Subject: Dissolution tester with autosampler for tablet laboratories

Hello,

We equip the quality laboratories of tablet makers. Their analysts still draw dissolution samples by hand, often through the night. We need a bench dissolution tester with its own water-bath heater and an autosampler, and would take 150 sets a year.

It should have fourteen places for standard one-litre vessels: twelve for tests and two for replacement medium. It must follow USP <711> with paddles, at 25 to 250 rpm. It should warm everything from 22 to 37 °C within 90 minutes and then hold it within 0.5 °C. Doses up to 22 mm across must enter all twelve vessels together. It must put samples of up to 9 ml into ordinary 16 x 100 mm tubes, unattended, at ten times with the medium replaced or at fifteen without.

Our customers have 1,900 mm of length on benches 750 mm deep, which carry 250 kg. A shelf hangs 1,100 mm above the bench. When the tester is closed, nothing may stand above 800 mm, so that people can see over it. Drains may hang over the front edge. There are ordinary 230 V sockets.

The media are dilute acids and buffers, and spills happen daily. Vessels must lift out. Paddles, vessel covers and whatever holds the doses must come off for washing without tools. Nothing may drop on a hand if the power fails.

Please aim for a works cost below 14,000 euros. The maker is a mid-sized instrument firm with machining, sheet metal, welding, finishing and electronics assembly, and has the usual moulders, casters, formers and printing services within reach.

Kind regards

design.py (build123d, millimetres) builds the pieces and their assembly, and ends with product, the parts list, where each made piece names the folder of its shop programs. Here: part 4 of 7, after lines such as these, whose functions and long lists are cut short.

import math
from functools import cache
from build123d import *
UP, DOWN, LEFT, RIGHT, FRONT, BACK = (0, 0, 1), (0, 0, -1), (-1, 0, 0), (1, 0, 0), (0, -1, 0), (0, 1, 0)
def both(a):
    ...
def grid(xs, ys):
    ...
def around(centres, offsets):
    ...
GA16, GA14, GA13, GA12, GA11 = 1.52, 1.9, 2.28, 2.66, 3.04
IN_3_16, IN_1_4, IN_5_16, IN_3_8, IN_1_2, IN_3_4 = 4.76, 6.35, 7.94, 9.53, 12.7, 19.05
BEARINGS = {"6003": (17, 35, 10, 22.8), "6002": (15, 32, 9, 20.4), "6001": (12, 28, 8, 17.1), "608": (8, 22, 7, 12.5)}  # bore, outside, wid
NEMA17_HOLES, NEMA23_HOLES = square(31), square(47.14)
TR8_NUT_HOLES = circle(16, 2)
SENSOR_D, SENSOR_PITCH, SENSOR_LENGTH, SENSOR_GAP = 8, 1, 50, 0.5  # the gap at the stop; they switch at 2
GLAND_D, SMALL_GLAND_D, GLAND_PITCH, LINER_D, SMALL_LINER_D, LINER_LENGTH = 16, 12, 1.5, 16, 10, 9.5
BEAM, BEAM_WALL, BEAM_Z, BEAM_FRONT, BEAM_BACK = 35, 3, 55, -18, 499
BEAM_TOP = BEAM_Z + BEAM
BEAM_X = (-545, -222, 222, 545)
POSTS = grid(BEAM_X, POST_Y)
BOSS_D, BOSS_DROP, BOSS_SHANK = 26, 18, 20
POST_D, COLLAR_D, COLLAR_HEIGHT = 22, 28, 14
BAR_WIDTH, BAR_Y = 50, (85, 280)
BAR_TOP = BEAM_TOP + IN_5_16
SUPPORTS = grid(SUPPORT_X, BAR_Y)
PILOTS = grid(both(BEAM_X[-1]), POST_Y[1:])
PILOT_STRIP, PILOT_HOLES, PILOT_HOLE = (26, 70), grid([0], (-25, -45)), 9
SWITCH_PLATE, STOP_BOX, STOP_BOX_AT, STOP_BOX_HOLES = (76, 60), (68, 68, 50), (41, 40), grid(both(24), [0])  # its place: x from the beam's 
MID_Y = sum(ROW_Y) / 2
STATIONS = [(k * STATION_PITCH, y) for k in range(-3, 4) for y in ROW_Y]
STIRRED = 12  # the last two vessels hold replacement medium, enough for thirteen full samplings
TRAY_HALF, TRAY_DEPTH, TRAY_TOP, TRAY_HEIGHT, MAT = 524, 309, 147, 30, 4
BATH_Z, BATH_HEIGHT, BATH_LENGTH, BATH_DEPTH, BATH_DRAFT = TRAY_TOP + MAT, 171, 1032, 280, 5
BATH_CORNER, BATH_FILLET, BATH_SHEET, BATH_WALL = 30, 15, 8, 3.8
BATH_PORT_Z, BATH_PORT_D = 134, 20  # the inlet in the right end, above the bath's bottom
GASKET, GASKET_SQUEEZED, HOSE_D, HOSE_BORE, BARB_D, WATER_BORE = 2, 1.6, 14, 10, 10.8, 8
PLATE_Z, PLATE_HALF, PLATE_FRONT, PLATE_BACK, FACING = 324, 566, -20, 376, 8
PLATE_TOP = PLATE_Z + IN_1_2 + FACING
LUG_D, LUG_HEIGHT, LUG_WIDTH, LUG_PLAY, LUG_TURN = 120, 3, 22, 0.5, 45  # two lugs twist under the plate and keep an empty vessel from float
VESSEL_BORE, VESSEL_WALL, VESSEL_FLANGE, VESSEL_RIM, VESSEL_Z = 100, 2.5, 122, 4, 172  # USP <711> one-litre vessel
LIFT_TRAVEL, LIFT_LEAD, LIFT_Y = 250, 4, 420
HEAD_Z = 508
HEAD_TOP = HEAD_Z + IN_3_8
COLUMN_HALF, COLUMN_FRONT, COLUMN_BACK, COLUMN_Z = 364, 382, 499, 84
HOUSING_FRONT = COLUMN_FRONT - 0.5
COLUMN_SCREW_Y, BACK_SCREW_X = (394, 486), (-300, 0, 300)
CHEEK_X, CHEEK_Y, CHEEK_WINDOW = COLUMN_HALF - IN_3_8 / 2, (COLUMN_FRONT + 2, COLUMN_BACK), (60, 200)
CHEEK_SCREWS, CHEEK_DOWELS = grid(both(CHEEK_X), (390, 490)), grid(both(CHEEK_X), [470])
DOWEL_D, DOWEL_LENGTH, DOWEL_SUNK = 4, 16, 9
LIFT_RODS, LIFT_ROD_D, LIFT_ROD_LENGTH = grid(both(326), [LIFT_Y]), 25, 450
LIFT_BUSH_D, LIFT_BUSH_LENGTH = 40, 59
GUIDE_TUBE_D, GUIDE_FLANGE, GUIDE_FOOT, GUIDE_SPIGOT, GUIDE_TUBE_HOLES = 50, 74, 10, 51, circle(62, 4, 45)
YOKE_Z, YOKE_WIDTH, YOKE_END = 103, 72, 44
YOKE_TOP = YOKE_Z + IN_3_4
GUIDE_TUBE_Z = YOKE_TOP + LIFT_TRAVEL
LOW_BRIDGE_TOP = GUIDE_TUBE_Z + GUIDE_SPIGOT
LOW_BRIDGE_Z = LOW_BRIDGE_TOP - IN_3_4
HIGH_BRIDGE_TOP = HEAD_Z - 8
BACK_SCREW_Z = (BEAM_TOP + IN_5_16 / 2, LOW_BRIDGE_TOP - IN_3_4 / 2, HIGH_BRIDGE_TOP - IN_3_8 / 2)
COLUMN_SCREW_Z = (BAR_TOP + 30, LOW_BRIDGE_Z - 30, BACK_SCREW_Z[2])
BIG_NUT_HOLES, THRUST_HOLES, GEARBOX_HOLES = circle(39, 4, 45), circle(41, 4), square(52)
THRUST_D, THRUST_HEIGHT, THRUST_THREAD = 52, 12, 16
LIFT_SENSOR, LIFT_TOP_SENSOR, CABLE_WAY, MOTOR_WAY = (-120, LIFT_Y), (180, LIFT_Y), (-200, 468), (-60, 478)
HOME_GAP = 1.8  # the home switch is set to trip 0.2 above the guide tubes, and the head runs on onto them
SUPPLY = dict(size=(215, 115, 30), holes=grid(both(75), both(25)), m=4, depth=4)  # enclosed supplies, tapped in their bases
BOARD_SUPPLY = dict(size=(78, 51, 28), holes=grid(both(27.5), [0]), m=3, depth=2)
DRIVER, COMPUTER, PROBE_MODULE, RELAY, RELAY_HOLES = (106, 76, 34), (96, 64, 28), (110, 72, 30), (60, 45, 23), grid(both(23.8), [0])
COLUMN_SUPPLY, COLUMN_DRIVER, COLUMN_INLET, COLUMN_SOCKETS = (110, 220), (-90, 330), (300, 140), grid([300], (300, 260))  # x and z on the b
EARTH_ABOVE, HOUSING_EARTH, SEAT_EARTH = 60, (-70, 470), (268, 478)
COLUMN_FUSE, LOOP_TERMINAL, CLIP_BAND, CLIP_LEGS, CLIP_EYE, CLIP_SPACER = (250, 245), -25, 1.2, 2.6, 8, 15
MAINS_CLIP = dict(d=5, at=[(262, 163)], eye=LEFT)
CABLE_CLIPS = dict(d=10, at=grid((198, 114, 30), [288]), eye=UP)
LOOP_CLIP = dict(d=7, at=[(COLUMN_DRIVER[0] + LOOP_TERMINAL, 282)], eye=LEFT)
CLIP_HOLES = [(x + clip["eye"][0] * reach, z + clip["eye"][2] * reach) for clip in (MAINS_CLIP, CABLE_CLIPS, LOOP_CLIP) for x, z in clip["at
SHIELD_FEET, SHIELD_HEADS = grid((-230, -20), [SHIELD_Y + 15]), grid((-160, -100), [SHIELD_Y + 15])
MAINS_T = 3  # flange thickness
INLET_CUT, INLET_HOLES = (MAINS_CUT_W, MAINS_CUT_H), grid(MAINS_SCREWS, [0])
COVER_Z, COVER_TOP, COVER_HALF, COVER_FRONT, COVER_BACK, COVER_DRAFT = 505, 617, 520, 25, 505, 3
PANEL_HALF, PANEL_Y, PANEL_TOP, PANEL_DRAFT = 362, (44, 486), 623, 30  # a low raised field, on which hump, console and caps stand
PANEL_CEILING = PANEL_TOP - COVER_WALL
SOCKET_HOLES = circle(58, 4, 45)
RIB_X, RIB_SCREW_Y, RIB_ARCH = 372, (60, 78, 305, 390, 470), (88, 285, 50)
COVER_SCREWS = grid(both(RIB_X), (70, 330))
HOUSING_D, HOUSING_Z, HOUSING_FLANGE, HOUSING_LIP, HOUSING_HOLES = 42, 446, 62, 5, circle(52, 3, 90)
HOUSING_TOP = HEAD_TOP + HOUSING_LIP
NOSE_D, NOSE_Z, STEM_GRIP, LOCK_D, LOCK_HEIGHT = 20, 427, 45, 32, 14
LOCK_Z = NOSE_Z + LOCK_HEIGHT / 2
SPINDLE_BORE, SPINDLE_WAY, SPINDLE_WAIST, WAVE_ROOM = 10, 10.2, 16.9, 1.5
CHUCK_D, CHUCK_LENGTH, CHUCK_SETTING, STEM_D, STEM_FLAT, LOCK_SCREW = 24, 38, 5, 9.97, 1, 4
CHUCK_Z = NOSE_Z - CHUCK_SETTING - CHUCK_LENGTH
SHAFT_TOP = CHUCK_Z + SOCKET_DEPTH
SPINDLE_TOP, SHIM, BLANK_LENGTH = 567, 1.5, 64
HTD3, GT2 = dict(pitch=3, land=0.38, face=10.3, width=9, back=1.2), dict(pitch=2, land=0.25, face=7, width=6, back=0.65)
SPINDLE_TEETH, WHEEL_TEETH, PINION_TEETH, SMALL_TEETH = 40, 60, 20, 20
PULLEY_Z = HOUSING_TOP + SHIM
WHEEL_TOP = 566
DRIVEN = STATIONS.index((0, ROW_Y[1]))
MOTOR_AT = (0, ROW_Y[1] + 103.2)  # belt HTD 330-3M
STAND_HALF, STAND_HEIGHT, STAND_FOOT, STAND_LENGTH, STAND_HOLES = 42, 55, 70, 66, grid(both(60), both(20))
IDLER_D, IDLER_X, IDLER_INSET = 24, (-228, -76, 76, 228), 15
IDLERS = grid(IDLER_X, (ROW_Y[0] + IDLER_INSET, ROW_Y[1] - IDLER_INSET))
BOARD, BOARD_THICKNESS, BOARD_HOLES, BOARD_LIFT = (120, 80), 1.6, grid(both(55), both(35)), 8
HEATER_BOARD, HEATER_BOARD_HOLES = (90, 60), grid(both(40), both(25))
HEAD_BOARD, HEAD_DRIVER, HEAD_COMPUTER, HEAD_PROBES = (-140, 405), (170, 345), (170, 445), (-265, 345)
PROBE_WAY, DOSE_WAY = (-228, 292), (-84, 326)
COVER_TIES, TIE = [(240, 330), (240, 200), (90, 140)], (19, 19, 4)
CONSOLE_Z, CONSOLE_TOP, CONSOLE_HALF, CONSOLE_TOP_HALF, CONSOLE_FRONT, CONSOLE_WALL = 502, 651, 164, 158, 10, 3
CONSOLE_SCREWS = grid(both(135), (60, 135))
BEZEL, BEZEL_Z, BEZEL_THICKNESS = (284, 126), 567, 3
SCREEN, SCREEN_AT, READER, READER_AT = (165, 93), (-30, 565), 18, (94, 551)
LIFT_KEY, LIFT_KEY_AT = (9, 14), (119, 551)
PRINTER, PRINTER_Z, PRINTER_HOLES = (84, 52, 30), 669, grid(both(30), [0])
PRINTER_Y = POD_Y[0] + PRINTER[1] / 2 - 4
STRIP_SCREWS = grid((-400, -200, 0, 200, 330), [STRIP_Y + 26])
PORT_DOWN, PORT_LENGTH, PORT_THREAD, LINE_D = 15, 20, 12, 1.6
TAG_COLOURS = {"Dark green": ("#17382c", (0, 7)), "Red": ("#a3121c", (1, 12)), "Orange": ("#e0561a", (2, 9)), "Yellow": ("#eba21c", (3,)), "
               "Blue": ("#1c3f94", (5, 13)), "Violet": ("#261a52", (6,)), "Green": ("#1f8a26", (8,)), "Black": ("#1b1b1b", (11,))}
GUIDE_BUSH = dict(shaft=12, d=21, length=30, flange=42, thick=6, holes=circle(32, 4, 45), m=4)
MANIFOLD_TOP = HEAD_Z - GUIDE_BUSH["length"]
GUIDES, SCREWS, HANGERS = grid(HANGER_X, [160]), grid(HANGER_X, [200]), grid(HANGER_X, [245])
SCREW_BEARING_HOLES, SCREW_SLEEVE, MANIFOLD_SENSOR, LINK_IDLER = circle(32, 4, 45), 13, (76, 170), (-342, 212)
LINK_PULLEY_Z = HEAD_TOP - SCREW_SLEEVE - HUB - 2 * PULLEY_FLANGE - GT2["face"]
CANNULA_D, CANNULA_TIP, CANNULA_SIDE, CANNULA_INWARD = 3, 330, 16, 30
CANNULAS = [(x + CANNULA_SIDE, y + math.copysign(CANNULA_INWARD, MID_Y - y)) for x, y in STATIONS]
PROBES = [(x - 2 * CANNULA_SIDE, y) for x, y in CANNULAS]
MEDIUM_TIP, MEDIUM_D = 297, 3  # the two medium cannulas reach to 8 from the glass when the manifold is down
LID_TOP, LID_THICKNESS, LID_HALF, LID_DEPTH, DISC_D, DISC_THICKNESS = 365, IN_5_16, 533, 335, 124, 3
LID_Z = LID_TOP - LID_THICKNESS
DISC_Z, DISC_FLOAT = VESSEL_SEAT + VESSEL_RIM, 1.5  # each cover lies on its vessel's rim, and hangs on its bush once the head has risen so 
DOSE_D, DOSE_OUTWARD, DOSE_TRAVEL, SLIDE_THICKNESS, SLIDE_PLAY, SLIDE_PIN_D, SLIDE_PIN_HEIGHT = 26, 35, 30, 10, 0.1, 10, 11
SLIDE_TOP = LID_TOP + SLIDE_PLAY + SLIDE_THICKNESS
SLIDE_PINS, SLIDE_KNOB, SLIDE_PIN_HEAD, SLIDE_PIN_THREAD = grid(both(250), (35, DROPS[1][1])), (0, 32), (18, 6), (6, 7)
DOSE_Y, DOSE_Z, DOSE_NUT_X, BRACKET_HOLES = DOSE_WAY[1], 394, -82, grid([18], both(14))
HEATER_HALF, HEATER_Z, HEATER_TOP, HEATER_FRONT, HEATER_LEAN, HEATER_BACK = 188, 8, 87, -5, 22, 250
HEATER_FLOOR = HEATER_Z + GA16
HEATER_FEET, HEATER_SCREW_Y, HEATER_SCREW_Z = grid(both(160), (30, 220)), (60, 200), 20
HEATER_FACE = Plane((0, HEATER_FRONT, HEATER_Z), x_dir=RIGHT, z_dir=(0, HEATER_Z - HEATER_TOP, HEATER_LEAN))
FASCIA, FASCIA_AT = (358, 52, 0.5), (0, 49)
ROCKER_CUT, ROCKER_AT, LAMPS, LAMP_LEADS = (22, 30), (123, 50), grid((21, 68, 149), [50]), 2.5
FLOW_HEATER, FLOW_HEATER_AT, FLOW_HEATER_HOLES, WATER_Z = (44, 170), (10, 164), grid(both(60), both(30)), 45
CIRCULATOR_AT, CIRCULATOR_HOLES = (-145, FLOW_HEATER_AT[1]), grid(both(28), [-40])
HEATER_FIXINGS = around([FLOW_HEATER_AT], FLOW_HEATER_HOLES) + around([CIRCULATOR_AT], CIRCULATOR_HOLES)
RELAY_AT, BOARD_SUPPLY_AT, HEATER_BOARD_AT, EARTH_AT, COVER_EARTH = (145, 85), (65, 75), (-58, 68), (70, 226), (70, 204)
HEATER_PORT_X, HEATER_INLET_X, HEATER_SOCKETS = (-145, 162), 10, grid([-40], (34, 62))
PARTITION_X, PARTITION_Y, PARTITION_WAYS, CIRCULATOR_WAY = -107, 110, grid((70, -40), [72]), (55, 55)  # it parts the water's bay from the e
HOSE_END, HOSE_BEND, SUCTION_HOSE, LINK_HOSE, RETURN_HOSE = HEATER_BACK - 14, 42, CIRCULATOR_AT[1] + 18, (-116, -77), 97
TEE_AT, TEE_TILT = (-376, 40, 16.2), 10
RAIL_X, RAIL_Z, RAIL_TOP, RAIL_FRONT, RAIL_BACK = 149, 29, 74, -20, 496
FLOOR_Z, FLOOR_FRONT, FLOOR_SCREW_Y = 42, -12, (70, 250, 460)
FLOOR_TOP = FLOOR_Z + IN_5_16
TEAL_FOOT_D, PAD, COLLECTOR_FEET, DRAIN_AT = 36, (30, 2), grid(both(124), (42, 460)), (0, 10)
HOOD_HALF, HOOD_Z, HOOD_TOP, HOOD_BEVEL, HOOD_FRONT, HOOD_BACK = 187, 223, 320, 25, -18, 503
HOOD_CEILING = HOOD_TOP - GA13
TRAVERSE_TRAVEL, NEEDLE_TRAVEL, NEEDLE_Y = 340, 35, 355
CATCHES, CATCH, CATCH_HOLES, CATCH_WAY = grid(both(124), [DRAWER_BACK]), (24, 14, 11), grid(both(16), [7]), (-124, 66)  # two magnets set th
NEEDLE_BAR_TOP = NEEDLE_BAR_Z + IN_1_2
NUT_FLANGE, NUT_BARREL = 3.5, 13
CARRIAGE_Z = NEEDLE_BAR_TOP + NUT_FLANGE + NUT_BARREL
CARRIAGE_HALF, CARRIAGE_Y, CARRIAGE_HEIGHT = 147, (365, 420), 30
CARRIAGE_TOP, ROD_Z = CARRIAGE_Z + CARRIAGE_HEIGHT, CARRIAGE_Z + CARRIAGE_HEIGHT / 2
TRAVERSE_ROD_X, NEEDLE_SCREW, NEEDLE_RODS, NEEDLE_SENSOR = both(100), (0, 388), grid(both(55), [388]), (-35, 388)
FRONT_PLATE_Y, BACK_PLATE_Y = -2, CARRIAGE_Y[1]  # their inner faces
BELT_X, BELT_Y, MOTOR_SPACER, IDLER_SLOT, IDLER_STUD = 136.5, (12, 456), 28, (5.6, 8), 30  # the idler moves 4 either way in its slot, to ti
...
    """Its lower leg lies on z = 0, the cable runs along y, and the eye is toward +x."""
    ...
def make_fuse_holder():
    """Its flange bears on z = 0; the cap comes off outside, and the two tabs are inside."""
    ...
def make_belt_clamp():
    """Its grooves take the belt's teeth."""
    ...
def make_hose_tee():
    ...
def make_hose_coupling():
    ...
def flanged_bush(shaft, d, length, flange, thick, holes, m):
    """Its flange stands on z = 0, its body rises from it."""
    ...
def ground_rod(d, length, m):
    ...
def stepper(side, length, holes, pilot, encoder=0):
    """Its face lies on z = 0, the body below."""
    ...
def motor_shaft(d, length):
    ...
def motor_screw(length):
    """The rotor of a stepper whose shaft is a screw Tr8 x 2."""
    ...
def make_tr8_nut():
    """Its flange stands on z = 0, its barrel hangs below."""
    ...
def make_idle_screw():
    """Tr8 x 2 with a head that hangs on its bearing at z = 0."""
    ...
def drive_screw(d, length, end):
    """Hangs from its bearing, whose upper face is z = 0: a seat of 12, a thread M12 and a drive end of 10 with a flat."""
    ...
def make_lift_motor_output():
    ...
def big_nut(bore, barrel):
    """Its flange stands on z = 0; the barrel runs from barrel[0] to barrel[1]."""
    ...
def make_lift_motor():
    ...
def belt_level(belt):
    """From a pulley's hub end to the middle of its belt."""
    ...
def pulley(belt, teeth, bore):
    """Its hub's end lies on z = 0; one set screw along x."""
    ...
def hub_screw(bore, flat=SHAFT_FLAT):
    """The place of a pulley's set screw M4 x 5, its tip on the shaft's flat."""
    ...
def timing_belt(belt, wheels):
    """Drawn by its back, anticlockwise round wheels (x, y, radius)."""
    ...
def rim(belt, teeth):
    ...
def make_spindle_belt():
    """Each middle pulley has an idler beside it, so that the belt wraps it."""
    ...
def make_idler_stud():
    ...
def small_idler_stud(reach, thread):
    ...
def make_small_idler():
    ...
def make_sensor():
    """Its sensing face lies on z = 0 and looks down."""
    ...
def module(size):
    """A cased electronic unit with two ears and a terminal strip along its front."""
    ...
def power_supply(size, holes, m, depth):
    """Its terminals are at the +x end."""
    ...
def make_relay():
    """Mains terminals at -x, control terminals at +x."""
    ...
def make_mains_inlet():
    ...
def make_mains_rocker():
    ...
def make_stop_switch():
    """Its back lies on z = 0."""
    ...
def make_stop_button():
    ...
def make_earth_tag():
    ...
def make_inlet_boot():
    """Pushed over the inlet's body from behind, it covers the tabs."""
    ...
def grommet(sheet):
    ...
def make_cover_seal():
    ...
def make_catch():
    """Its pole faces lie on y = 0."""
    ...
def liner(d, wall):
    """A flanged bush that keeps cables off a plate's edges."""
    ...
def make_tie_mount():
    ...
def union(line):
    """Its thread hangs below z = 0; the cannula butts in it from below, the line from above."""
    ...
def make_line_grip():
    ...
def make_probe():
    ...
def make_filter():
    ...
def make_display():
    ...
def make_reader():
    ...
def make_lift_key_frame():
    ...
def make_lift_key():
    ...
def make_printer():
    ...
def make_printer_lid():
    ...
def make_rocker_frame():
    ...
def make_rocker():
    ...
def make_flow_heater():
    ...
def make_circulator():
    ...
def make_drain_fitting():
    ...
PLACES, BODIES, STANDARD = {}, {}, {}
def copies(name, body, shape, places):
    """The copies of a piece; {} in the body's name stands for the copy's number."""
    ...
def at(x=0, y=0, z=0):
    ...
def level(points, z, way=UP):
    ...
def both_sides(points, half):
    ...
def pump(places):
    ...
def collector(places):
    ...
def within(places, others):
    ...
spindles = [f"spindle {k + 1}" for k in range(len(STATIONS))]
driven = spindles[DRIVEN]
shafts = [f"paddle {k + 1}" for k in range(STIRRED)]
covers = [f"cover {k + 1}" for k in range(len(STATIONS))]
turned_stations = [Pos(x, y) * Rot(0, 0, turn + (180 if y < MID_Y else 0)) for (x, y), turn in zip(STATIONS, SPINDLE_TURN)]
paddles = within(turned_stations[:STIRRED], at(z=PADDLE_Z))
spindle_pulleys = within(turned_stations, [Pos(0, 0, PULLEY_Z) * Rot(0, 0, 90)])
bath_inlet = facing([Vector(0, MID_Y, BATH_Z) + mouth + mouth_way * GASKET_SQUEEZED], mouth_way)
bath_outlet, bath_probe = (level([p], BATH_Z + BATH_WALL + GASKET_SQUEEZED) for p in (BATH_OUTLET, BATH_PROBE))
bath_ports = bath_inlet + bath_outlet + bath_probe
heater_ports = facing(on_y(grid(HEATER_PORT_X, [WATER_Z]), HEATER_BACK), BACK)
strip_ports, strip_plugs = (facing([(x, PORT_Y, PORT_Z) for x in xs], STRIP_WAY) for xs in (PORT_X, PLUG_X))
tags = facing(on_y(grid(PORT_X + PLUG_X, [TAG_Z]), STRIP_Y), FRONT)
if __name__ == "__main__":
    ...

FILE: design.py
    tagged = {colour: [tags[k] for k in numbers] for colour, (_, numbers) in TAG_COLOURS.items()}
    wheel = within([turned_stations[DRIVEN]], facing([(0, 0, WHEEL_TOP)], DOWN, BACK))
    pinion = facing([(*MOTOR_AT, WHEEL_TOP)], DOWN, BACK)
    spindle_motor = level([MOTOR_AT], HEAD_TOP + STAND_HEIGHT, DOWN)
    manifold_motor = level(SCREWS[1:], HEAD_TOP, DOWN)
    link_pulleys = [Pos(x, y, LINK_PULLEY_Z) * Rot(0, 0, 90 + math.copysign(90, -x)) for x, y in SCREWS]
    tr8_nut, dose_motor = make_tr8_nut(), facing([(0, DOSE_Y, DOSE_Z)], LEFT, BACK)
    dose_nut = facing([(DOSE_NUT_X, DOSE_Y, DOSE_Z)], RIGHT)
    lift_key = facing(on_y([LIFT_KEY_AT], CONSOLE_FRONT - BEZEL_THICKNESS), FRONT)
    lift_cup, pump_cup = at(0, LIFT_Y, LOW_BRIDGE_Z), pump(at(0, PUMP_MID, DECK_Z))
    column_supply, column_driver = (facing(on_y([p], COLUMN_BACK), FRONT) for p in (COLUMN_SUPPLY, COLUMN_DRIVER))
    fuse, clip_eyes = facing(on_y([COLUMN_FUSE], COLUMN_BACK + GA16), BACK), facing(on_y(CLIP_HOLES, COLUMN_BACK), FRONT)
    mains_clip, cable_clips, loop_clip = (facing(on_y(clip["at"], COLUMN_BACK - CLIP_SPACER), FRONT, clip["eye"]) for clip in (MAINS_CLIP, CABLE_CLIPS, LOOP_CLIP))
    inlets = (facing(on_y([COLUMN_INLET], COLUMN_BACK + GA16), BACK), facing(on_y([(HEATER_INLET_X, WATER_Z + 3)], HEATER_BACK), BACK),
              collector(facing(on_y([BACK_INLET], RAIL_BACK + 2), BACK)))
    earth_studs = facing(on_y([(COLUMN_INLET[0], COLUMN_INLET[1] + EARTH_ABOVE)], COLUMN_BACK), FRONT) + level([EARTH_AT], HEATER_FLOOR)
    earth_studs += collector(facing(on_y([(BACK_INLET[0], BACK_INLET[1] + EARTH_ABOVE)], RAIL_BACK + 2 - GA16), FRONT))
    earth_studs += facing(on_y([HOUSING_EARTH], HOUSING_FRONT), BACK, DOWN) + level([COVER_EARTH], HEATER_TOP - GA16, DOWN)
    earth_screws = level([SEAT_EARTH], BAR_TOP) + collector(facing(on_y([PLATE_EARTH], BACK_PLATE_Y + IN_5_16), BACK))
    head_driver, computer, probe_module = (level([p], HEAD_TOP) for p in (HEAD_DRIVER, HEAD_COMPUTER, HEAD_PROBES))
    relay, board_supply = (level([p], HEATER_FLOOR) for p in (RELAY_AT, BOARD_SUPPLY_AT))
    heater_cover_screws = grid(HEATER_SCREW_Y, [HEATER_SCREW_Z])
    back_supply = collector(facing(on_y([BACK_SUPPLY], RAIL_BACK + 2 - GA16), FRONT))
    pump_driver = pump([Pos(*PUMP_DRIVER, SHELF_TOP) * Rot(0, 0, 90)])
    boards = level([HEAD_BOARD], HEAD_TOP) + collector(facing(on_y([BACK_BOARD], BACK_PLATE_Y + IN_5_16), BACK)) + pump([Pos(*PUMP_BOARD, SHELF_TOP) * Rot(0, 0, 90)])
    heater_board, heater_face = level([HEATER_BOARD_AT], HEATER_FLOOR), [Location(HEATER_FACE)]
    tee = [Pos(*TEE_AT) * Rot(0, 90 - TEE_TILT, 0)]
    switch_plate = facing([(BEAM_X[-1] + BEAM / 2, STOP_BOX_AT[1] + IN_3_16, BEAM_Z + BEAM / 2)], FRONT)
    stop_switch = facing([(BEAM_X[-1] + BEAM / 2 + STOP_BOX_AT[0], STOP_BOX_AT[1], BEAM_Z + BEAM / 2)], FRONT)
    traverse_motor = collector(facing([(RAIL_X - MOTOR_SPACER, BELT_Y[1], BELT_Z)], RIGHT))
    traverse_pulley = collector(facing([(BELT_X - belt_level(GT2), BELT_Y[1], BELT_Z)], RIGHT))
    needle_motor, needle_nut = collector(level([NEEDLE_SCREW], CARRIAGE_TOP, DOWN)), collector(level([NEEDLE_SCREW], NEEDLE_BAR_TOP + NUT_FLANGE, DOWN))
    keypod, pump_motor = collector(at(KEYPOD_AT[0], HOOD_FRONT, KEYPOD_AT[1])), pump(level([(0, PUMP_MID)], DECK_TOP + STAND_HEIGHT, DOWN))
    link_sockets = pump(facing(on_y(PUMP_SOCKETS, PUMP_BACK), BACK)) + collector(facing(on_y([BACK_SOCKET], RAIL_BACK + 2), BACK))
    link_sockets += facing(on_y(COLUMN_SOCKETS, COLUMN_BACK + GA16) + on_y(HEATER_SOCKETS, HEATER_BACK), BACK)
    glands = pump(facing(on_x(GLANDS, GLAND_WALL_X), LEFT))
    catches = collector(level(CATCHES, FLOOR_TOP))
    chain_ends = collector([Pos(CHAIN_X - CHAIN_BEND, CHAIN_FIXED_Y, CHAIN_Z) * Rot(0, 0, 180), Pos(CHAIN_X + CHAIN_BEND, CHAIN_MOVING_Y, CHAIN_Z + CHAIN_LIFT)])
    chain_bracket = collector(level([CHAIN_BRACKET], CARRIAGE_TOP))
    chain_screws = within(chain_ends, facing(on_x(CHAIN_HOLES, CHAIN_WAY[0] / 2), LEFT)) + within(chain_bracket, level(CHAIN_BRACKET_HOLES, GA11))
    belt_clamps = collector(level(BELT_CLAMPS, CARRIAGE_TOP + GT2["back"]))
    idler_seat = collector(facing([(RAIL_X + IN_3_4, BELT_Y[0], BELT_Z)], RIGHT))
    heavy_washer = rod(15, 2, 5.3)
    switches = level([LIFT_SENSOR], HEAD_Z - HOME_GAP, DOWN) + level([LIFT_TOP_SENSOR], YOKE_TOP + LIFT_TRAVEL + SENSOR_GAP) + level([MANIFOLD_SENSOR], MANIFOLD_TOP + SENSOR_GAP)
    switches += collector(facing(on_y([TRAVERSE_SENSOR], BACK_PLATE_Y + SENSOR_GAP), BACK) + level([NEEDLE_SENSOR], NEEDLE_BAR_TOP + SENSOR_GAP))
    switch_nuts = level([LIFT_SENSOR], HIGH_BRIDGE_TOP - IN_3_8, DOWN) + level([LIFT_TOP_SENSOR], LOW_BRIDGE_Z, DOWN) + level([MANIFOLD_SENSOR], HEAD_TOP)
    switch_nuts += collector(facing(on_y([TRAVERSE_SENSOR], BACK_PLATE_Y + IN_5_16), BACK) + level([NEEDLE_SENSOR], CARRIAGE_Z, DOWN)) + pump(level([PUMP_SENSOR], PUMP_Z, DOWN))
    liners = level([CABLE_WAY, MOTOR_WAY], LOW_BRIDGE_TOP) + level([CABLE_WAY, MOTOR_WAY], LOW_BRIDGE_Z, DOWN) + level([CABLE_WAY], HIGH_BRIDGE_TOP)
    liners += collector(facing(on_y([BACK_WAY], BACK_PLATE_Y + IN_5_16) + on_y([KEYPOD_AT], FRONT_PLATE_Y), BACK))
    link_level = LINK_PULLEY_Z + belt_level(GT2)
    hose_clips = facing([(HEATER_PORT_X[0], y, WATER_Z) for y in (SUCTION_HOSE + 8, HOSE_END - 6)] + [(HEATER_PORT_X[1], HOSE_END - 6, WATER_Z)], FRONT)
    hose_clips += facing([(x, FLOW_HEATER_AT[1], WATER_Z) for x in (LINK_HOSE[0] + 6, LINK_HOSE[1] - 8, RETURN_HOSE + 8)], RIGHT)
    needle_rod_top = CARRIAGE_TOP + NEEDLE_TRAVEL
    nema17, tag, rest = stepper(42.3, 40, NEMA17_HOLES, 22), make_tag(), "frame"

    assembly = Compound(children=[
        # Frame, bath and vessels
        *copies("Beam", rest, make_beam(), level(grid(BEAM_X, [0]), BEAM_Z + BEAM / 2)),  # Beam
        *copies("Beam cap", rest, make_beam_cap(), [p for y, way in ((BEAM_FRONT, FRONT), (BEAM_BACK, BACK)) for p in facing(on_y(grid(BEAM_X, [BEAM_Z + BEAM / 2]), y), way)]),  # Beam cap
        *copies("Foot boss", rest, make_foot_boss(), level(POSTS, BEAM_Z)),  # Foot boss
        *copies("Cross bar", rest, make_cross_bar(), level(grid([0], BAR_Y), BEAM_TOP)),  # Cross bar
        *copies("Lift seat", rest, make_lift_seat(), at(z=BEAM_TOP)),  # Lift seat
        *copies("Switch plate", rest, make_switch_plate(), switch_plate),  # Switch plate
        *copies("Stop switch", rest, make_stop_switch(), stop_switch),  # Stop switch
        *copies("Stop button", rest, make_stop_button(), stop_switch),  # Stop button
        *copies("Stop switch screw", rest, button_screw(4, 12), within(stop_switch, level(STOP_BOX_HOLES, -IN_3_16, DOWN))),  # Stop switch screw
        *copies("Foot base", rest, make_foot_base(), level(POSTS, 0)),  # Foot base
        *copies("Foot stud", rest, make_foot_stud(), level(POSTS, 0)),  # Foot stud
        *copies("Foot lock nut", rest, nut(10, True), level(POSTS, BEAM_Z - BOSS_DROP, DOWN)),  # Foot lock nut
        *copies("Post stud", rest, stud(8, 40), level(POSTS, BEAM_TOP + 28)),  # Post stud
        *copies("Post collar", rest, make_post_collar(), level(POSTS, BEAM_TOP)),  # Post collar
        *copies("Post", rest, make_post(), level([p for p in POSTS if p not in PILOTS], BEAM_TOP + COLLAR_HEIGHT)),  # Post
        *copies("Pilot post", rest, make_pilot_post(), level(PILOTS, BEAM_TOP + COLLAR_HEIGHT)),  # Pilot post
        *copies("Bath support", rest, make_bath_support(), level(SUPPORTS, BAR_TOP)),  # Bath support
        *copies("Bath tray", rest, make_bath_tray(), at(z=TRAY_TOP)),  # Bath tray
        *copies("Tray screw", rest, button_screw(6, 55), level(SUPPORTS, TRAY_TOP)),  # Tray screw
        *copies("Bath mat", rest, make_bath_mat(), at(z=TRAY_TOP)),  # Bath mat
        *copies("Bath", rest, make_bath(), at(0, MID_Y, BATH_Z)),  # Bath
        *copies("Bulkhead", rest, make_bulkhead(), bath_inlet + heater_ports),  # Bulkhead
        *copies("Bath outlet", rest, make_bath_outlet(), bath_outlet),  # Bath outlet
        *copies("Bath probe", rest, make_bath_probe(), bath_probe),  # Bath probe
        *copies("Bulkhead gasket", rest, rod(30, GASKET, BATH_PORT_D), within(bath_ports, at(z=-(GASKET + GASKET_SQUEEZED) / 2))),  # Bulkhead gasket
        *copies("Bulkhead nut", rest, make_bulkhead_nut(), within(bath_ports, at(z=-GASKET_SQUEEZED - BATH_WALL)) + within(heater_ports, at(z=-GA16))),  # Bulkhead nut
        *copies("Vessel plate", rest, make_vessel_plate(), at(z=PLATE_Z)),  # Vessel plate
        *copies("Plate locator", rest, make_plate_locator(), level(PILOTS, PLATE_Z - IN_5_16)),  # Plate locator
        *copies("Locator washer", rest, heavy_washer, level(around(PILOTS, PILOT_HOLES), PLATE_Z - IN_5_16, DOWN)),  # Locator washer
        *copies("Locator screw", rest, cap_screw(5, 20), within(PLACES["Locator washer"], at(z=2))),  # Locator screw
        *copies("Plate facing", rest, make_plate_facing(), at(z=PLATE_Z + IN_1_2)),  # Plate facing
        *copies("Knob stud", rest, stud(8, 40), level(POSTS, PLATE_TOP + 8.3)),  # Knob stud
        *copies("Knob", rest, make_knob(), level(POSTS, PLATE_TOP)),  # Knob
        *copies("Centring ring", rest, make_centring_ring(), within(level(STATIONS, PLATE_TOP), [Rot(0, 0, LUG_TURN)])),  # Centring ring
        *copies("Vessel", rest, make_vessel(), level(STATIONS, VESSEL_Z)),  # Vessel

        # Lift
        *copies("Lift cheek", rest, make_lift_cheek(), level(grid(both(CHEEK_X), [0]), BAR_TOP)),  # Lift cheek
        *copies("Cheek dowel", rest, dowel(DOWEL_D, DOWEL_LENGTH), level(CHEEK_DOWELS, BAR_TOP + DOWEL_SUNK, DOWN) + level(CHEEK_DOWELS, LOW_BRIDGE_Z - DOWEL_SUNK)),  # Cheek dowel
        *copies("Seat screw", rest, cap_screw(5, 20), level(CHEEK_SCREWS, BEAM_TOP, DOWN)),  # Seat screw
        *copies("Bridge screw", rest, cap_screw(5, 30), level(CHEEK_SCREWS, LOW_BRIDGE_TOP)),  # Bridge screw
        *copies("Lift housing", rest, make_lift_housing(), at()),  # Lift housing
        *copies("Lower bridge", rest, make_lower_bridge(), at(z=LOW_BRIDGE_Z)),  # Lower bridge
        *copies("Upper bridge", rest, make_upper_bridge(), at(z=HIGH_BRIDGE_TOP - IN_3_8)),  # Upper bridge
        *copies("Lift side screw", rest, button_screw(4, 10), [p for z in COLUMN_SCREW_Z for p in both_sides(grid(COLUMN_SCREW_Y, [z]), COLUMN_HALF + GA16)]),  # Lift side screw
        *copies("Guide tube", rest, make_guide_tube(), level(LIFT_RODS, LOW_BRIDGE_TOP)),  # Guide tube
        *copies("Lift bush", rest, rod(LIFT_BUSH_D, LIFT_BUSH_LENGTH, LIFT_ROD_D + 0.04), level(LIFT_RODS, GUIDE_TUBE_Z) + level(LIFT_RODS, HEAD_Z, DOWN)),  # Lift bush
        *copies("Guide tube screw", rest, cap_screw(5, 25), level(around(LIFT_RODS, GUIDE_TUBE_HOLES), LOW_BRIDGE_TOP + GUIDE_FOOT)),  # Guide tube screw
        *copies("Thrust cup", rest, make_thrust_cup(), lift_cup + pump_cup),  # Thrust cup
        *copies("Thrust cup screw", rest, cap_screw(4, 20), within(lift_cup + pump_cup, level(THRUST_HOLES, -THRUST_HEIGHT, DOWN))),  # Thrust cup screw
        *copies("Thrust outer ring", rest, outer_ring("6001"), within(lift_cup + pump_cup, at(z=-8))),  # Thrust outer ring
        *copies("Thrust inner ring", ["lift screw", "pump screw"], inner_ring("6001"), within(lift_cup + pump_cup, at(z=-8))),  # Thrust inner ring
        *copies("Thrust nut", ["lift screw", "pump screw"], lock_nut(12), lift_cup + pump_cup),  # Thrust nut
        *copies("Lift screw", "lift screw", drive_screw(20, LOW_BRIDGE_Z - BAR_TOP - 3, 57), lift_cup),  # Lift screw
        *copies("Lift motor", rest, make_lift_motor(), at(0, LIFT_Y, LOW_BRIDGE_TOP)),  # Lift motor
        *copies("Lift motor output", "lift screw", make_lift_motor_output(), at(0, LIFT_Y, LOW_BRIDGE_TOP - 1.6)),  # Lift motor output
        *copies("Lift motor screw", rest, cap_screw(4, 25), level(around([(0, LIFT_Y)], GEARBOX_HOLES), LOW_BRIDGE_Z, DOWN)),  # Lift motor screw
        *copies("Yoke", "head", make_yoke(), at(0, LIFT_Y, YOKE_Z)),  # Yoke
        *copies("Lift nut", "head", big_nut(20, (-20, 10)), at(0, LIFT_Y, YOKE_TOP)),  # Lift nut
        *copies("Lift nut screw", "head", cap_screw(5, 20), level(around([(0, LIFT_Y)], BIG_NUT_HOLES), YOKE_TOP + 10)),  # Lift nut screw
        *copies("Lift rod", "head", ground_rod(LIFT_ROD_D, LIFT_ROD_LENGTH, 8), level(LIFT_RODS, YOKE_TOP)),  # Lift rod
        *copies("Yoke screw", "head", button_screw(8, 35), level(LIFT_RODS, YOKE_Z, DOWN)),  # Yoke screw
        *copies("Switch", [rest, rest, "head", rest, "carriage"], make_sensor(), switches),  # Switch
        *copies("Switch nut", [rest, rest, "head", rest, "carriage", rest], nut(SENSOR_D, True, "x1"), switch_nuts),  # Switch nut

        *copies("Cable liner", rest, liner(LINER_D, 2), liners),  # Cable liner
        *copies("Cable shield", rest, make_cable_shield(), at()),  # Cable shield
        *copies("Shield screw", rest, button_screw(4, 8), level(SHIELD_FEET, BAR_TOP + GA16) + level(SHIELD_HEADS, LOW_BRIDGE_Z - GA16, DOWN)),  # Shield screw
        *copies("Lift back", rest, make_lift_back(), at()),  # Lift back
        *copies("Lift back screw", rest, button_screw(4, 10), facing(on_y(grid(BACK_SCREW_X, BACK_SCREW_Z), COLUMN_BACK + GA16), BACK)),  # Lift back screw
        *copies("Tester supply", rest, power_supply(**SUPPLY), column_supply),  # Tester supply
        *copies("Tester supply screw", rest, cap_screw(4, 5), within(column_supply, level(SUPPLY["holes"], -GA16, DOWN))),  # Tester supply screw
        *copies("Lift driver", rest, module(DRIVER), column_driver),  # Lift driver
        *copies("Lift driver screw", rest, button_screw(3, 8), within(column_driver, level(ears(DRIVER), -GA16, DOWN))),  # Lift driver screw
        *copies("Lift driver nut", rest, lock_nut(3), within(column_driver, level(ears(DRIVER), 2))),  # Lift driver nut
        *copies("Fuse holder", rest, make_fuse_holder(), fuse),  # Fuse holder
        *copies("Fuse nut", rest, nut(12, True, "x1"), within(fuse, level([(0, 0)], -GA16, DOWN))),  # Fuse nut
        *copies("Clip screw", rest, button_screw(4, 25), within(clip_eyes, level([(0, 0)], -GA16, DOWN))),  # Clip screw
        *copies("Clip spacer", rest, rod(8, CLIP_SPACER, 4.3), clip_eyes),  # Clip spacer
        *copies("Mains clip", rest, p_clip(MAINS_CLIP["d"]), mains_clip),  # Mains clip
        *copies("Cable clip", rest, p_clip(CABLE_CLIPS["d"]), cable_clips),  # Cable clip
        *copies("Loop clip", rest, p_clip(LOOP_CLIP["d"]), loop_clip),  # Loop clip
        *copies("Clip washer", rest, washer(4), within(clip_eyes, at(z=CLIP_SPACER + CLIP_LEGS))),  # Clip washer
        *copies("Clip nut", rest, nut(4), within(clip_eyes, at(z=CLIP_SPACER + CLIP_LEGS + WASHERS[4][2]))),  # Clip nut
        *copies("Mains inlet", rest, make_mains_inlet(), sum(inlets, [])),  # Mains inlet
        *copies("Mains rocker", rest, make_mains_rocker(), sum(inlets, [])),  # Mains rocker
        *copies("Inlet screw", rest, sunk_screw(3, 10), within(sum(inlets, []), level(INLET_HOLES, MAINS_T + 0.15))),  # Inlet screw
        *copies("Inlet nut", rest, lock_nut(3), within(sum(inlets, []), level(INLET_HOLES, -GA16, DOWN))),  # Inlet nut
        *copies("Earth stud", rest, standard(rod(4, 10), "STUD M4x10"), within(earth_studs, at(z=-GA16))),  # Earth stud
        *copies("Earth tag", rest, make_earth_tag(), earth_studs + earth_screws),  # Earth tag
        *copies("Toothed washer", rest, rod(8, 0.5, 4.3), within(earth_studs + earth_screws, at(z=0.8))),  # Toothed washer
        *copies("Earth nut", rest, nut(4), within(earth_studs, at(z=1.3))),  # Earth nut
        *copies("Earth screw", rest, cap_screw(4, 8), within(earth_screws, at(z=1.3))),  # Earth screw

        # Head
        *copies("Head plate", "head", make_head_plate(), at(z=HEAD_Z)),  # Head plate
        *copies("Rod socket", "head", make_rod_socket(), level(LIFT_RODS, HEAD_TOP)),  # Rod socket
        *copies("Socket screw", "head", cap_screw(5, 18), level(around(LIFT_RODS, SOCKET_HOLES), HEAD_TOP + 10)),  # Socket screw
        *copies("Rod top screw", "head", cap_screw(8, 30), level(LIFT_RODS, YOKE_TOP + LIFT_ROD_LENGTH + 14)),  # Rod top screw
        *copies("Head rib", "head", make_head_rib(), level(grid(both(RIB_X), [0]), HEAD_TOP)),  # Head rib
        *copies("Rib screw", "head", button_screw(5, 20), level(grid(both(RIB_X), RIB_SCREW_Y), HEAD_Z, DOWN)),  # Rib screw
        *copies("Spindle housing", "head", make_spindle_housing(), level(STATIONS, HEAD_TOP)),  # Spindle housing
        *copies("Housing screw", "head", button_screw(4, 12), level(around(STATIONS, HOUSING_HOLES), HOUSING_TOP)),  # Housing screw
        *copies("Spindle outer ring", "head", outer_ring("6002"), level(STATIONS, HOUSING_TOP, DOWN)),  # Spindle outer ring
        *copies("Nose outer ring", "head", outer_ring("6003"), level(STATIONS, HOUSING_Z)),  # Nose outer ring
        *copies("Wave washer", "head", rod(34.5, WAVE_ROOM, 29), level(STATIONS, HOUSING_Z + BEARINGS["6003"][2])),  # Wave washer
        *copies("Spindle inner ring", spindles, inner_ring("6002"), level(STATIONS, HOUSING_TOP, DOWN)),  # Spindle inner ring
        *copies("Nose inner ring", spindles, inner_ring("6003"), level(STATIONS, HOUSING_Z)),  # Nose inner ring
        *copies("Spindle", spindles, make_spindle(), within(turned_stations, at(z=NOSE_Z))),  # Spindle
        *copies("Shim", spindles, rod(20, SHIM, 15.1), level(STATIONS, HOUSING_TOP)),  # Shim
        *copies("Spindle pulley", spindles, pulley(HTD3, SPINDLE_TEETH, 15), spindle_pulleys),  # Spindle pulley
        *copies("Pulley screw", spindles, set_screw(4, 5), within(spindle_pulleys, [hub_screw(15)])),  # Pulley screw
        *copies("Shaft collar", spindles, make_shaft_collar(), within(turned_stations, at(z=NOSE_Z))),  # Shaft collar
        *copies("Collar screw", spindles, set_screw(LOCK_SCREW, 12), within(turned_stations, facing([(0, STEM_D / 2 - STEM_FLAT + 12, LOCK_Z)], BACK))),  # Collar screw
        *copies("Chuck", spindles, make_chuck(), within(turned_stations, at(z=CHUCK_Z))),  # Chuck
        *copies("Paddle shaft", shafts, make_paddle_shaft(), paddles),  # Paddle shaft
        *copies("Paddle blade", shafts, make_paddle_blade(), paddles),  # Paddle blade
        *copies("Blank shaft", spindles[STIRRED:], make_blank_shaft(), within(turned_stations[STIRRED:], at(z=SHAFT_TOP - BLANK_LENGTH))),  # Blank shaft
        *copies("Idler stud", "head", make_idler_stud(), level(IDLERS, HEAD_TOP)),  # Idler stud
        *copies("Idler", "idler {}", rod(IDLER_D, 11.8, 8.1), level(IDLERS, PULLEY_Z + belt_level(HTD3) - 5.9)),  # Idler
        *copies("Idler washer", "head", washer(6), level(IDLERS, HEAD_Z, DOWN)),  # Idler washer
        *copies("Idler nut", "head", lock_nut(6), level(IDLERS, HEAD_Z - WASHERS[6][2], DOWN)),  # Idler nut
        *copies("Spindle belt", "head", make_spindle_belt(), at(z=PULLEY_Z + belt_level(HTD3))),  # Spindle belt
        *copies("Drive wheel", driven, pulley(HTD3, WHEEL_TEETH, 15), wheel),  # Drive wheel
        *copies("Drive pinion", "spindle rotor", pulley(HTD3, PINION_TEETH, 8), pinion),  # Drive pinion
        *copies("Drive set screw", [driven, "spindle rotor"], set_screw(4, 5), [wheel[0] * hub_screw(15), pinion[0] * hub_screw(8)]),  # Drive set screw
        *copies("Drive belt", "head", timing_belt(HTD3, [(*STATIONS[DRIVEN], rim(HTD3, WHEEL_TEETH)), (*MOTOR_AT, rim(HTD3, PINION_TEETH))]), at(z=WHEEL_TOP - belt_level(HTD3))),  # Drive belt
        *copies("Motor stand", ["head", rest], make_motor_stand(), level([MOTOR_AT], HEAD_TOP) + pump([Pos(0, PUMP_MID, DECK_TOP) * Rot(0, 0, 90)])),  # Motor stand
        *copies("Stand screw", ["head"] * 4 + [rest] * 4, cap_screw(5, 12), level(around([MOTOR_AT], STAND_HOLES), HEAD_TOP + GA12) + pump(level(around([(0, PUMP_MID)], across(STAND_HOLES)), DECK_TOP + GA12))),  # Stand screw
        *copies("Spindle motor", "head", stepper(56.4, 76, NEMA23_HOLES, 38.1, 16), spindle_motor),  # Spindle motor
        *copies("Spindle motor shaft", "spindle rotor", motor_shaft(8, 21), within(spindle_motor, [Rot(0, 0, -90)])),  # Spindle motor shaft
        *copies("Motor nut", ["head"] * 4 + [rest] * 4, clinch_nut(5), within(spindle_motor + pump_motor, level(NEMA23_HOLES, GA12))),  # Motor nut
        *copies("Motor screw", ["head"] * 4 + [rest] * 4, cap_screw(5, 10), within(spindle_motor + pump_motor, level(NEMA23_HOLES, -5, DOWN))),  # Motor screw
        *copies("Controller board", ["head", rest, rest], make_controller_board(), within(boards, at(z=BOARD_LIFT))),  # Controller board
        *copies("Board spacer", ["head"] * 4 + [rest] * 12, rod(6, BOARD_LIFT, 3.2), within(boards, level(BOARD_HOLES, 0)) + within(heater_board, level(HEATER_BOARD_HOLES, 0))),  # Board spacer
        *copies("Board screw", ["head"] * 4 + [rest] * 12, cap_screw(3, 14), within(boards, level(BOARD_HOLES, BOARD_LIFT + BOARD_THICKNESS)) + within(heater_board, level(HEATER_BOARD_HOLES, BOARD_LIFT + BOARD_THICKNESS))),  # Board screw
        *copies("Stepper driver", ["head", rest], module(DRIVER), head_driver + pump_driver),  # Stepper driver
        *copies("Computer", "head", module(COMPUTER), computer),  # Computer
        *copies("Probe module", "head", module(PROBE_MODULE), probe_module),  # Probe module
        *copies("Head unit screw", "head", cap_screw(3, 8), within(head_driver, level(ears(DRIVER), 2)) + within(computer, level(ears(COMPUTER), 2)) + within(probe_module, level(ears(PROBE_MODULE), 2))),  # Head unit screw
        *copies("Head gland", "head", gland(GLAND_D), level([CABLE_WAY, PROBE_WAY], HEAD_TOP)),  # Head gland
        *copies("Dose gland", "head", gland(SMALL_GLAND_D), level([DOSE_WAY], HEAD_TOP)),  # Dose gland
        *copies("Head cover", "head", make_head_cover(), at()),  # Head cover
        *copies("Tie mount", ["head"] * 3 + [rest] * 3, make_tie_mount(), level(COVER_TIES, PANEL_CEILING, DOWN) + collector(level(HOOD_TIES, HOOD_CEILING, DOWN))),  # Tie mount
        *copies("Cover screw", "head", button_screw(4, 12), level(COVER_SCREWS, COVER_TOP)),  # Cover screw
        *copies("Rod cap", "head", make_rod_cap(), level(LIFT_RODS, PANEL_TOP)),  # Rod cap
        *copies("Console", "head", make_console(), at()),  # Console
        *copies("Console screw", "head", tapping_screw(13), level(CONSOLE_SCREWS, PANEL_CEILING, DOWN)),  # Console screw
        *copies("Bezel", "head", make_bezel(), facing([(0, CONSOLE_FRONT, BEZEL_Z)], FRONT)),  # Bezel
        *copies("Display", "head", make_display(), facing(on_y([SCREEN_AT], CONSOLE_FRONT), FRONT)),  # Display
        *copies("Fingerprint reader", "head", make_reader(), facing(on_y([READER_AT], CONSOLE_FRONT), FRONT)),  # Fingerprint reader
        *copies("Lift key frame", "head", make_lift_key_frame(), lift_key),  # Lift key frame
        *copies("Lift key", "head", make_lift_key(), lift_key),  # Lift key
        *copies("Printer", "head", make_printer(), at(0, PRINTER_Y, PRINTER_Z)),  # Printer
        *copies("Printer lid", "head", make_printer_lid(), at(0, PRINTER_Y, PRINTER_Z)),  # Printer lid
        *copies("Printer screw", "head", cap_screw(3, 10), level(around([(0, PRINTER_Y)], PRINTER_HOLES), PRINTER_Z - 4, DOWN)),  # Printer screw
        *copies("Strip", "head", make_strip(), at()),  # Strip
        *copies("Strip screw", "head", button_screw(4, 10), level(STRIP_SCREWS, HEAD_Z - GA16, DOWN)),  # Strip screw
        *copies("Sample port", "head", make_sample_port(), strip_ports),  # Sample port
        *copies("Port plug", "head", make_port_plug(), strip_plugs),  # Port plug
        *copies("Port nut", "head", nut(8, True), within(strip_ports + strip_plugs, level([(0, 0)], -GA16, DOWN))),  # Port nut
        *copies("Line grip", "head", make_line_grip(), within(strip_ports, at(z=PORT_LENGTH))),  # Line grip
        *copies("Dark green tag", "head", tag, tagged["Dark green"]),  # Dark green tag
        *copies("Red tag", "head", tag, tagged["Red"]),  # Red tag
        *copies("Orange tag", "head", tag, tagged["Orange"]),  # Orange tag
        *copies("Yellow tag", "head", tag, tagged["Yellow"]),  # Yellow tag
        *copies("Teal tag", "head", tag, tagged["Teal"]),  # Teal tag
        *copies("Blue tag", "head", tag, tagged["Blue"]),  # Blue tag
        *copies("Violet tag", "head", tag, tagged["Violet"]),  # Violet tag
        *copies("Green tag", "head", tag, tagged["Green"]),  # Green tag
        *copies("Black tag", "head", tag, tagged["Black"]),  # Black tag

        # Manifold, lid plate and dose slide
        *copies("Manifold motor", "head", nema17, manifold_motor),  # Manifold motor
        *copies("Manifold screw", "manifold rotor", motor_screw(160), manifold_motor),  # Manifold screw
        *copies("Motor washer", ["head"] * 4 + ["carriage"] * 8, rod(9, 0.8, 3.2), within(manifold_motor, level(NEMA17_HOLES, IN_3_8)) + within(needle_motor, level(NEMA17_HOLES, CARRIAGE_HEIGHT) + level(NEMA17_HOLES, CARRIAGE_HEIGHT + 0.8))),  # Motor washer
        *copies("Manifold motor screw", "head", cap_screw(3, 14), within(manifold_motor, level(NEMA17_HOLES, IN_3_8 + 0.8))),  # Manifold motor screw
        *copies("Idle screw", "idle screw", make_idle_screw(), level(SCREWS[:1], HEAD_TOP + 7)),  # Idle screw
        *copies("Screw cup", "head", make_screw_cup(), level(SCREWS[:1], HEAD_TOP, DOWN)),  # Screw cup
        *copies("Screw cup screw", "head", cap_screw(4, 18), level(around(SCREWS[:1], SCREW_BEARING_HOLES), HEAD_TOP + 10)),  # Screw cup screw
        *copies("Screw outer ring", "head", outer_ring("608"), level(SCREWS[:1], HEAD_TOP)),  # Screw outer ring
        *copies("Screw inner ring", "idle screw", inner_ring("608"), level(SCREWS[:1], HEAD_TOP)),  # Screw inner ring
        *copies("Screw sleeve", "idle screw", rod(12, SCREW_SLEEVE, 8.2), level(SCREWS[:1], HEAD_TOP, DOWN)),  # Screw sleeve
        *copies("Link pulley", ["idle screw", "manifold rotor"], pulley(GT2, SMALL_TEETH, 8), link_pulleys),  # Link pulley
        *copies("Link pulley screw", ["idle screw", "manifold rotor"], set_screw(4, 5), within(link_pulleys, [hub_screw(8, 0)])),  # Link pulley screw
        *copies("Link idler stud", "head", small_idler_stud(HEAD_Z - link_level, 20), level([LINK_IDLER], HEAD_Z, DOWN)),  # Link idler stud
        *copies("Link idler", "link idler", make_small_idler(), level([LINK_IDLER], link_level)),  # Link idler
        *copies("Link idler washer", "head", heavy_washer, level([LINK_IDLER], HEAD_TOP)),  # Link idler washer
        *copies("Link idler nut", "head", lock_nut(5), level([LINK_IDLER], HEAD_TOP + 2)),  # Link idler nut
        *copies("Link belt", "head", timing_belt(GT2, [(*p, rim(GT2, SMALL_TEETH)) for p in SCREWS + [LINK_IDLER]]), at(z=link_level)),  # Link belt
        *copies("Guide rod", "head", ground_rod(12, HEAD_Z - LID_TOP, 5), level(GUIDES, LID_TOP)),  # Guide rod
        *copies("Lid post", "head", make_lid_post(), level(HANGERS, LID_TOP)),  # Lid post
        *copies("Hanger screw", "head", cap_screw(5, 20), level(GUIDES + HANGERS, HEAD_TOP)),  # Hanger screw
        *copies("Manifold bar", "manifold", make_manifold_bar(), at(z=MANIFOLD_TOP)),  # Manifold bar
        *copies("Guide bush", "manifold", flanged_bush(**GUIDE_BUSH), level(GUIDES, MANIFOLD_TOP)),  # Guide bush
        *copies("Guide bush screw", ["manifold"] * 8 + ["pusher"] * 8, cap_screw(4, 12), within(level(GUIDES, MANIFOLD_TOP) + pump(level(PUMP_RODS, PUSHER_TOP)), level(GUIDE_BUSH["holes"], GUIDE_BUSH["thick"]))),  # Guide bush screw
        *copies("Idle nut", "manifold", tr8_nut, level(SCREWS[:1], MANIFOLD_TOP)),  # Idle nut
        *copies("Manifold nut", "manifold", tr8_nut, level(SCREWS[1:], MANIFOLD_TOP)),  # Manifold nut
        *copies("Manifold nut screw", "manifold", cap_screw(3, 8), level(around(SCREWS, TR8_NUT_HOLES), MANIFOLD_TOP + NUT_FLANGE)),  # Manifold nut screw
        *copies("Cannula union", "manifold", union(LINE_D), level(CANNULAS[:STIRRED], MANIFOLD_TOP)),  # Cannula union
        *copies("Medium union", "manifold", union(MEDIUM_D), level(CANNULAS[STIRRED:], MANIFOLD_TOP)),  # Medium union
        *copies("Cannula", "manifold", make_cannula(), level(CANNULAS[:STIRRED], CANNULA_TIP)),  # Cannula
        *copies("Medium cannula", "manifold", make_medium_cannula(), level(CANNULAS[STIRRED:], MEDIUM_TIP)),  # Medium cannula
        *copies("Filter", "manifold", make_filter(), level(CANNULAS[:STIRRED], CANNULA_TIP)),  # Filter
        *copies("Probe", "manifold", make_probe(), level(PROBES, MANIFOLD_TOP)),  # Probe
        *copies("Lid plate", "head", make_lid_plate(), at(z=LID_Z)),  # Lid plate
        *copies("Lid screw", "head", button_screw(5, 20), level(GUIDES + HANGERS, LID_Z, DOWN)),  # Lid screw
        *copies("Vessel cover", covers, make_vessel_cover(), [Pos(x, y, DISC_Z) * Rot(0, 0, 0 if y < MID_Y else 180) for x, y in STATIONS]),  # Vessel cover
        *copies("Lid bush", "head", make_lid_bush(), level(STATIONS, LID_Z)),  # Lid bush
        *copies("Cover nut", "head", make_cover_nut(), level(STATIONS, LID_TOP)),  # Cover nut
        *copies("Dose slide", "dose slide", make_dose_slide(), at(z=LID_TOP + SLIDE_PLAY)),  # Dose slide
        *copies("Slide knob stud", "dose slide", stud(5, 20), level([SLIDE_KNOB], SLIDE_TOP + 10.2)),  # Slide knob stud
        *copies("Slide knob", "dose slide", make_slide_knob(), level([SLIDE_KNOB], SLIDE_TOP)),  # Slide knob
        *copies("Slide pin", "head", make_slide_pin(), level(SLIDE_PINS, LID_TOP)),  # Slide pin
        *copies("Dose motor bracket", "head", make_dose_motor_bracket(), [Pos(0, DOSE_Y, LID_TOP) * Rot(0, 0, 180)]),  # Dose motor bracket
        *copies("Dose nut bracket", "dose slide", make_dose_nut_bracket(), [Pos(DOSE_NUT_X, DOSE_Y, SLIDE_TOP) * Rot(0, 0, 180)]),  # Dose nut bracket
        *copies("Bracket screw", "head", button_screw(4, 12), level(dose_bracket_holes(0), LID_TOP + GA11)),  # Bracket screw
        *copies("Thumb screw", "dose slide", make_thumb_screw(), level(dose_bracket_holes(DOSE_NUT_X), SLIDE_TOP + GA11)),  # Thumb screw
        *copies("Dose motor", "head", nema17, dose_motor),  # Dose motor
        *copies("Dose screw", "dose rotor", motor_screw(100), dose_motor),  # Dose screw
        *copies("Dose motor screw", "head", button_screw(3, 6), within(dose_motor, level(NEMA17_HOLES, GA11))),  # Dose motor screw
        *copies("Dose nut", "dose slide", tr8_nut, dose_nut),  # Dose nut
        *copies("Dose nut screw", "dose slide", cap_screw(3, 8), within(dose_nut, level(TR8_NUT_HOLES, NUT_FLANGE))),  # Dose nut screw

        # Heater
        *copies("Heater base", rest, make_heater_base(), at()),  # Heater base
        *copies("Heater partition", rest, make_heater_partition(), at()),  # Heater partition
        *copies("Partition grommet", rest, grommet(GA16), facing(on_y(PARTITION_WAYS, PARTITION_Y), FRONT) + facing(on_x([CIRCULATOR_WAY], PARTITION_X), RIGHT)),  # Partition grommet
        *copies("Inlet boot", rest, make_inlet_boot(), inlets[1]),  # Inlet boot
        *copies("Heater nut", rest, clinch_nut(3), level(HEATER_FIXINGS + around([HEATER_BOARD_AT], HEATER_BOARD_HOLES), HEATER_Z, DOWN)),  # Heater nut
        *copies("Heater cover nut", rest, clinch_nut(3), within(both_sides(heater_cover_screws, HEATER_HALF - 2 * GA16), level([(0, 0)], 0, DOWN))),  # Heater cover nut
        *copies("Relay nut", rest, clinch_nut(4), within(relay, level(RELAY_HOLES, -GA16, DOWN))),  # Relay nut
        *copies("Heater foot", rest, rubber_foot(20, HEATER_Z), level(HEATER_FEET, HEATER_Z)),  # Heater foot
        *copies("Heater cover", rest, make_heater_cover(), at()),  # Heater cover
        *copies("Cover seal", rest, make_cover_seal(), level(grid([0], (HEATER_FRONT + HEATER_LEAN + 0.5, HEATER_BACK - 0.5)), HEATER_TOP - GA16, DOWN)),  # Cover seal
        *copies("Heater cover screw", rest, button_screw(3, 6), both_sides(heater_cover_screws, HEATER_HALF)),  # Heater cover screw
        *copies("Heater fascia", rest, make_heater_fascia(), heater_face),  # Heater fascia
        *copies("Rocker frame", rest, make_rocker_frame(), within(heater_face, at(*ROCKER_AT, FASCIA[2]))),  # Rocker frame
        *copies("Rocker", rest, make_rocker(), within(heater_face, at(*ROCKER_AT, FASCIA[2]))),  # Rocker
        *copies("Lamp", rest, lamp(), within(heater_face, level(LAMPS, -GA16 - 1))),  # Lamp
        *copies("Flow heater", rest, make_flow_heater(), level([FLOW_HEATER_AT], HEATER_FLOOR)),  # Flow heater
        *copies("Circulator", rest, make_circulator(), level([CIRCULATOR_AT], HEATER_FLOOR)),  # Circulator
        *copies("Suction hose", rest, rod(HOSE_D, HOSE_END - SUCTION_HOSE, HOSE_BORE), facing([(HEATER_PORT_X[0], SUCTION_HOSE, WATER_Z)], BACK)),  # Suction hose
        *copies("Link hose", rest, rod(HOSE_D, LINK_HOSE[1] - LINK_HOSE[0], HOSE_BORE), facing([(LINK_HOSE[0], FLOW_HEATER_AT[1], WATER_Z)], RIGHT)),  # Link hose
        *copies("Return hose", rest, make_return_hose(), at(z=WATER_Z)),  # Return hose
        *copies("Hose clip", rest, make_hose_clip(), hose_clips),  # Hose clip
        *copies("Relay", rest, make_relay(), relay),  # Relay
        *copies("Relay screw", rest, cap_screw(4, 8), within(relay, level(RELAY_HOLES, 3))),  # Relay screw
        *copies("Heater supply", rest, power_supply(**BOARD_SUPPLY), board_supply),  # Heater supply
        *copies("Heater board", rest, make_heater_board(), within(heater_board, at(z=BOARD_LIFT))),  # Heater board
        *copies("Heater unit screw", rest, cap_screw(3, 6), level(HEATER_FIXINGS, HEATER_FLOOR + 2)),  # Heater unit screw

        *copies("Hose tee", rest, make_hose_tee(), tee),  # Hose tee
        *copies("Hose coupling", rest, make_hose_coupling(), within(tee, at(z=14) + level([(0, 0)], -14, DOWN))),  # Hose coupling

        # Sample collector
        *copies("Collector floor", rest, make_collector_floor(), collector(at(z=FLOOR_Z))),  # Collector floor
        *copies("Collector foot", rest, make_collector_foot(), collector(level(COLLECTOR_FEET, PAD[1]))),  # Collector foot
        *copies("Foot pad", rest, rubber_foot(*PAD), collector(level(COLLECTOR_FEET, PAD[1])) + pump(level(PUMP_FEET, HOOD_TOP + PAD[1]))),  # Foot pad
        *copies("Tray switch", rest, make_catch(), catches[:1]),  # Tray switch
        *copies("Tray catch", rest, make_catch(), catches[1:]),  # Tray catch
        *copies("Catch screw", rest, cap_screw(3, 8), within(catches, level(CATCH_HOLES, 2))),  # Catch screw
        *copies("Teal foot stud", rest, stud(6, 16), collector(level(COLLECTOR_FEET, FLOOR_Z + 7)) + pump(level(PUMP_FEET, PUMP_Z + 7))),  # Teal foot stud
        *copies("Drain fitting", rest, make_drain_fitting(), collector(level([DRAIN_AT], FLOOR_Z))),  # Drain fitting
        *copies("Base rail", rest, make_base_rail(), collector(level(grid(both(RAIL_X + IN_3_4 / 2), [0]), 0))),  # Base rail
        *copies("Top rail", rest, make_top_rail(), collector(level(grid(both(RAIL_X + IN_3_4 / 2), [0]), 0))),  # Top rail
        *copies("Rail screw", rest, cap_screw(4, 30), collector(both_sides(grid(FLOOR_SCREW_Y, [FLOOR_Z + IN_5_16 / 2]) + BACK_RAIL_HOLES, RAIL_X + IN_3_4))),  # Rail screw
        *copies("Top rail screw", rest, cap_screw(4, 30), collector(both_sides(TOP_RAIL_HOLES, RAIL_X + IN_3_4))),  # Top rail screw
        *copies("Strut", rest, make_strut(), collector(level(grid(both(RAIL_X + IN_3_4 + IN_3_8 / 2), [0]), 0))),  # Strut
        *copies("Strut screw", rest, button_screw(5, 20), collector(both_sides(STRUT_HOLES, RAIL_X + IN_3_4 + IN_3_8))),  # Strut screw
        *copies("Front plate", rest, make_front_plate(), collector(at())),  # Front plate
        *copies("Back plate", rest, make_back_plate(), collector(at())),  # Back plate
        *copies("Traverse rod", rest, ground_rod(10, BACK_PLATE_Y - FRONT_PLATE_Y, 5), collector(facing(on_y(grid(TRAVERSE_ROD_X, [ROD_Z]), FRONT_PLATE_Y), BACK))),  # Traverse rod
        *copies("Traverse rod screw", rest, button_screw(5, 20), collector(facing(on_y(grid(TRAVERSE_ROD_X, [ROD_Z]), BACK_PLATE_Y + IN_5_16), BACK) + facing(on_y(grid(TRAVERSE_ROD_X, [ROD_Z]), FRONT_PLATE_Y - IN_5_16), FRONT))),  # Traverse rod screw
        *copies("Stop sleeve", rest, make_stop_sleeve(), collector(facing(on_y(grid(TRAVERSE_ROD_X, [ROD_Z]), FRONT_PLATE_Y), BACK))),  # Stop sleeve
        *copies("Traverse motor", rest, nema17, traverse_motor),  # Traverse motor
        *copies("Traverse motor shaft", "traverse rotor", motor_shaft(5, 24), traverse_motor),  # Traverse motor shaft
        *copies("Motor spacer", rest, rod(6, MOTOR_SPACER, 3.2), within(traverse_motor, level(NEMA17_HOLES, 0))),  # Motor spacer
        *copies("Traverse motor screw", rest, cap_screw(3, 50), within(traverse_motor, level(NEMA17_HOLES, MOTOR_SPACER + IN_3_4))),  # Traverse motor screw
        *copies("Traverse pulley", "traverse rotor", pulley(GT2, SMALL_TEETH, 5), traverse_pulley),  # Traverse pulley
        *copies("Traverse pulley screw", "traverse rotor", set_screw(4, 5), within(traverse_pulley, [hub_screw(5)])),  # Traverse pulley screw
        *copies("Traverse idler stud", rest, small_idler_stud(RAIL_X - BELT_X, IDLER_STUD), collector(facing([(RAIL_X, BELT_Y[0], BELT_Z)], LEFT))),  # Traverse idler stud
        *copies("Traverse idler", "traverse idler", make_small_idler(), collector(facing([(BELT_X, BELT_Y[0], BELT_Z)], LEFT))),  # Traverse idler
        *copies("Traverse idler washer", rest, heavy_washer, idler_seat),  # Traverse idler washer
        *copies("Traverse idler nut", rest, lock_nut(5), within(idler_seat, at(z=2))),  # Traverse idler nut
        *copies("Traverse belt", rest, timing_belt(GT2, [(y, BELT_Z, rim(GT2, SMALL_TEETH)) for y in BELT_Y]), collector(facing([(BELT_X, 0, 0)], RIGHT))),  # Traverse belt
        *copies("Carriage", "carriage", make_carriage(), collector(at(z=CARRIAGE_Z))),  # Carriage
        *copies("Traverse bush", "carriage", rod(19, 55, 10.04), collector(facing(on_y(grid(TRAVERSE_ROD_X, [ROD_Z]), CARRIAGE_Y[0]), BACK))),  # Traverse bush
        *copies("Belt clamp", "carriage", make_belt_clamp(), belt_clamps),  # Belt clamp
        *copies("Clamp screw", "carriage", cap_screw(3, 10), within(belt_clamps, level(CLAMP_HOLES, CLAMP[2]))),  # Clamp screw
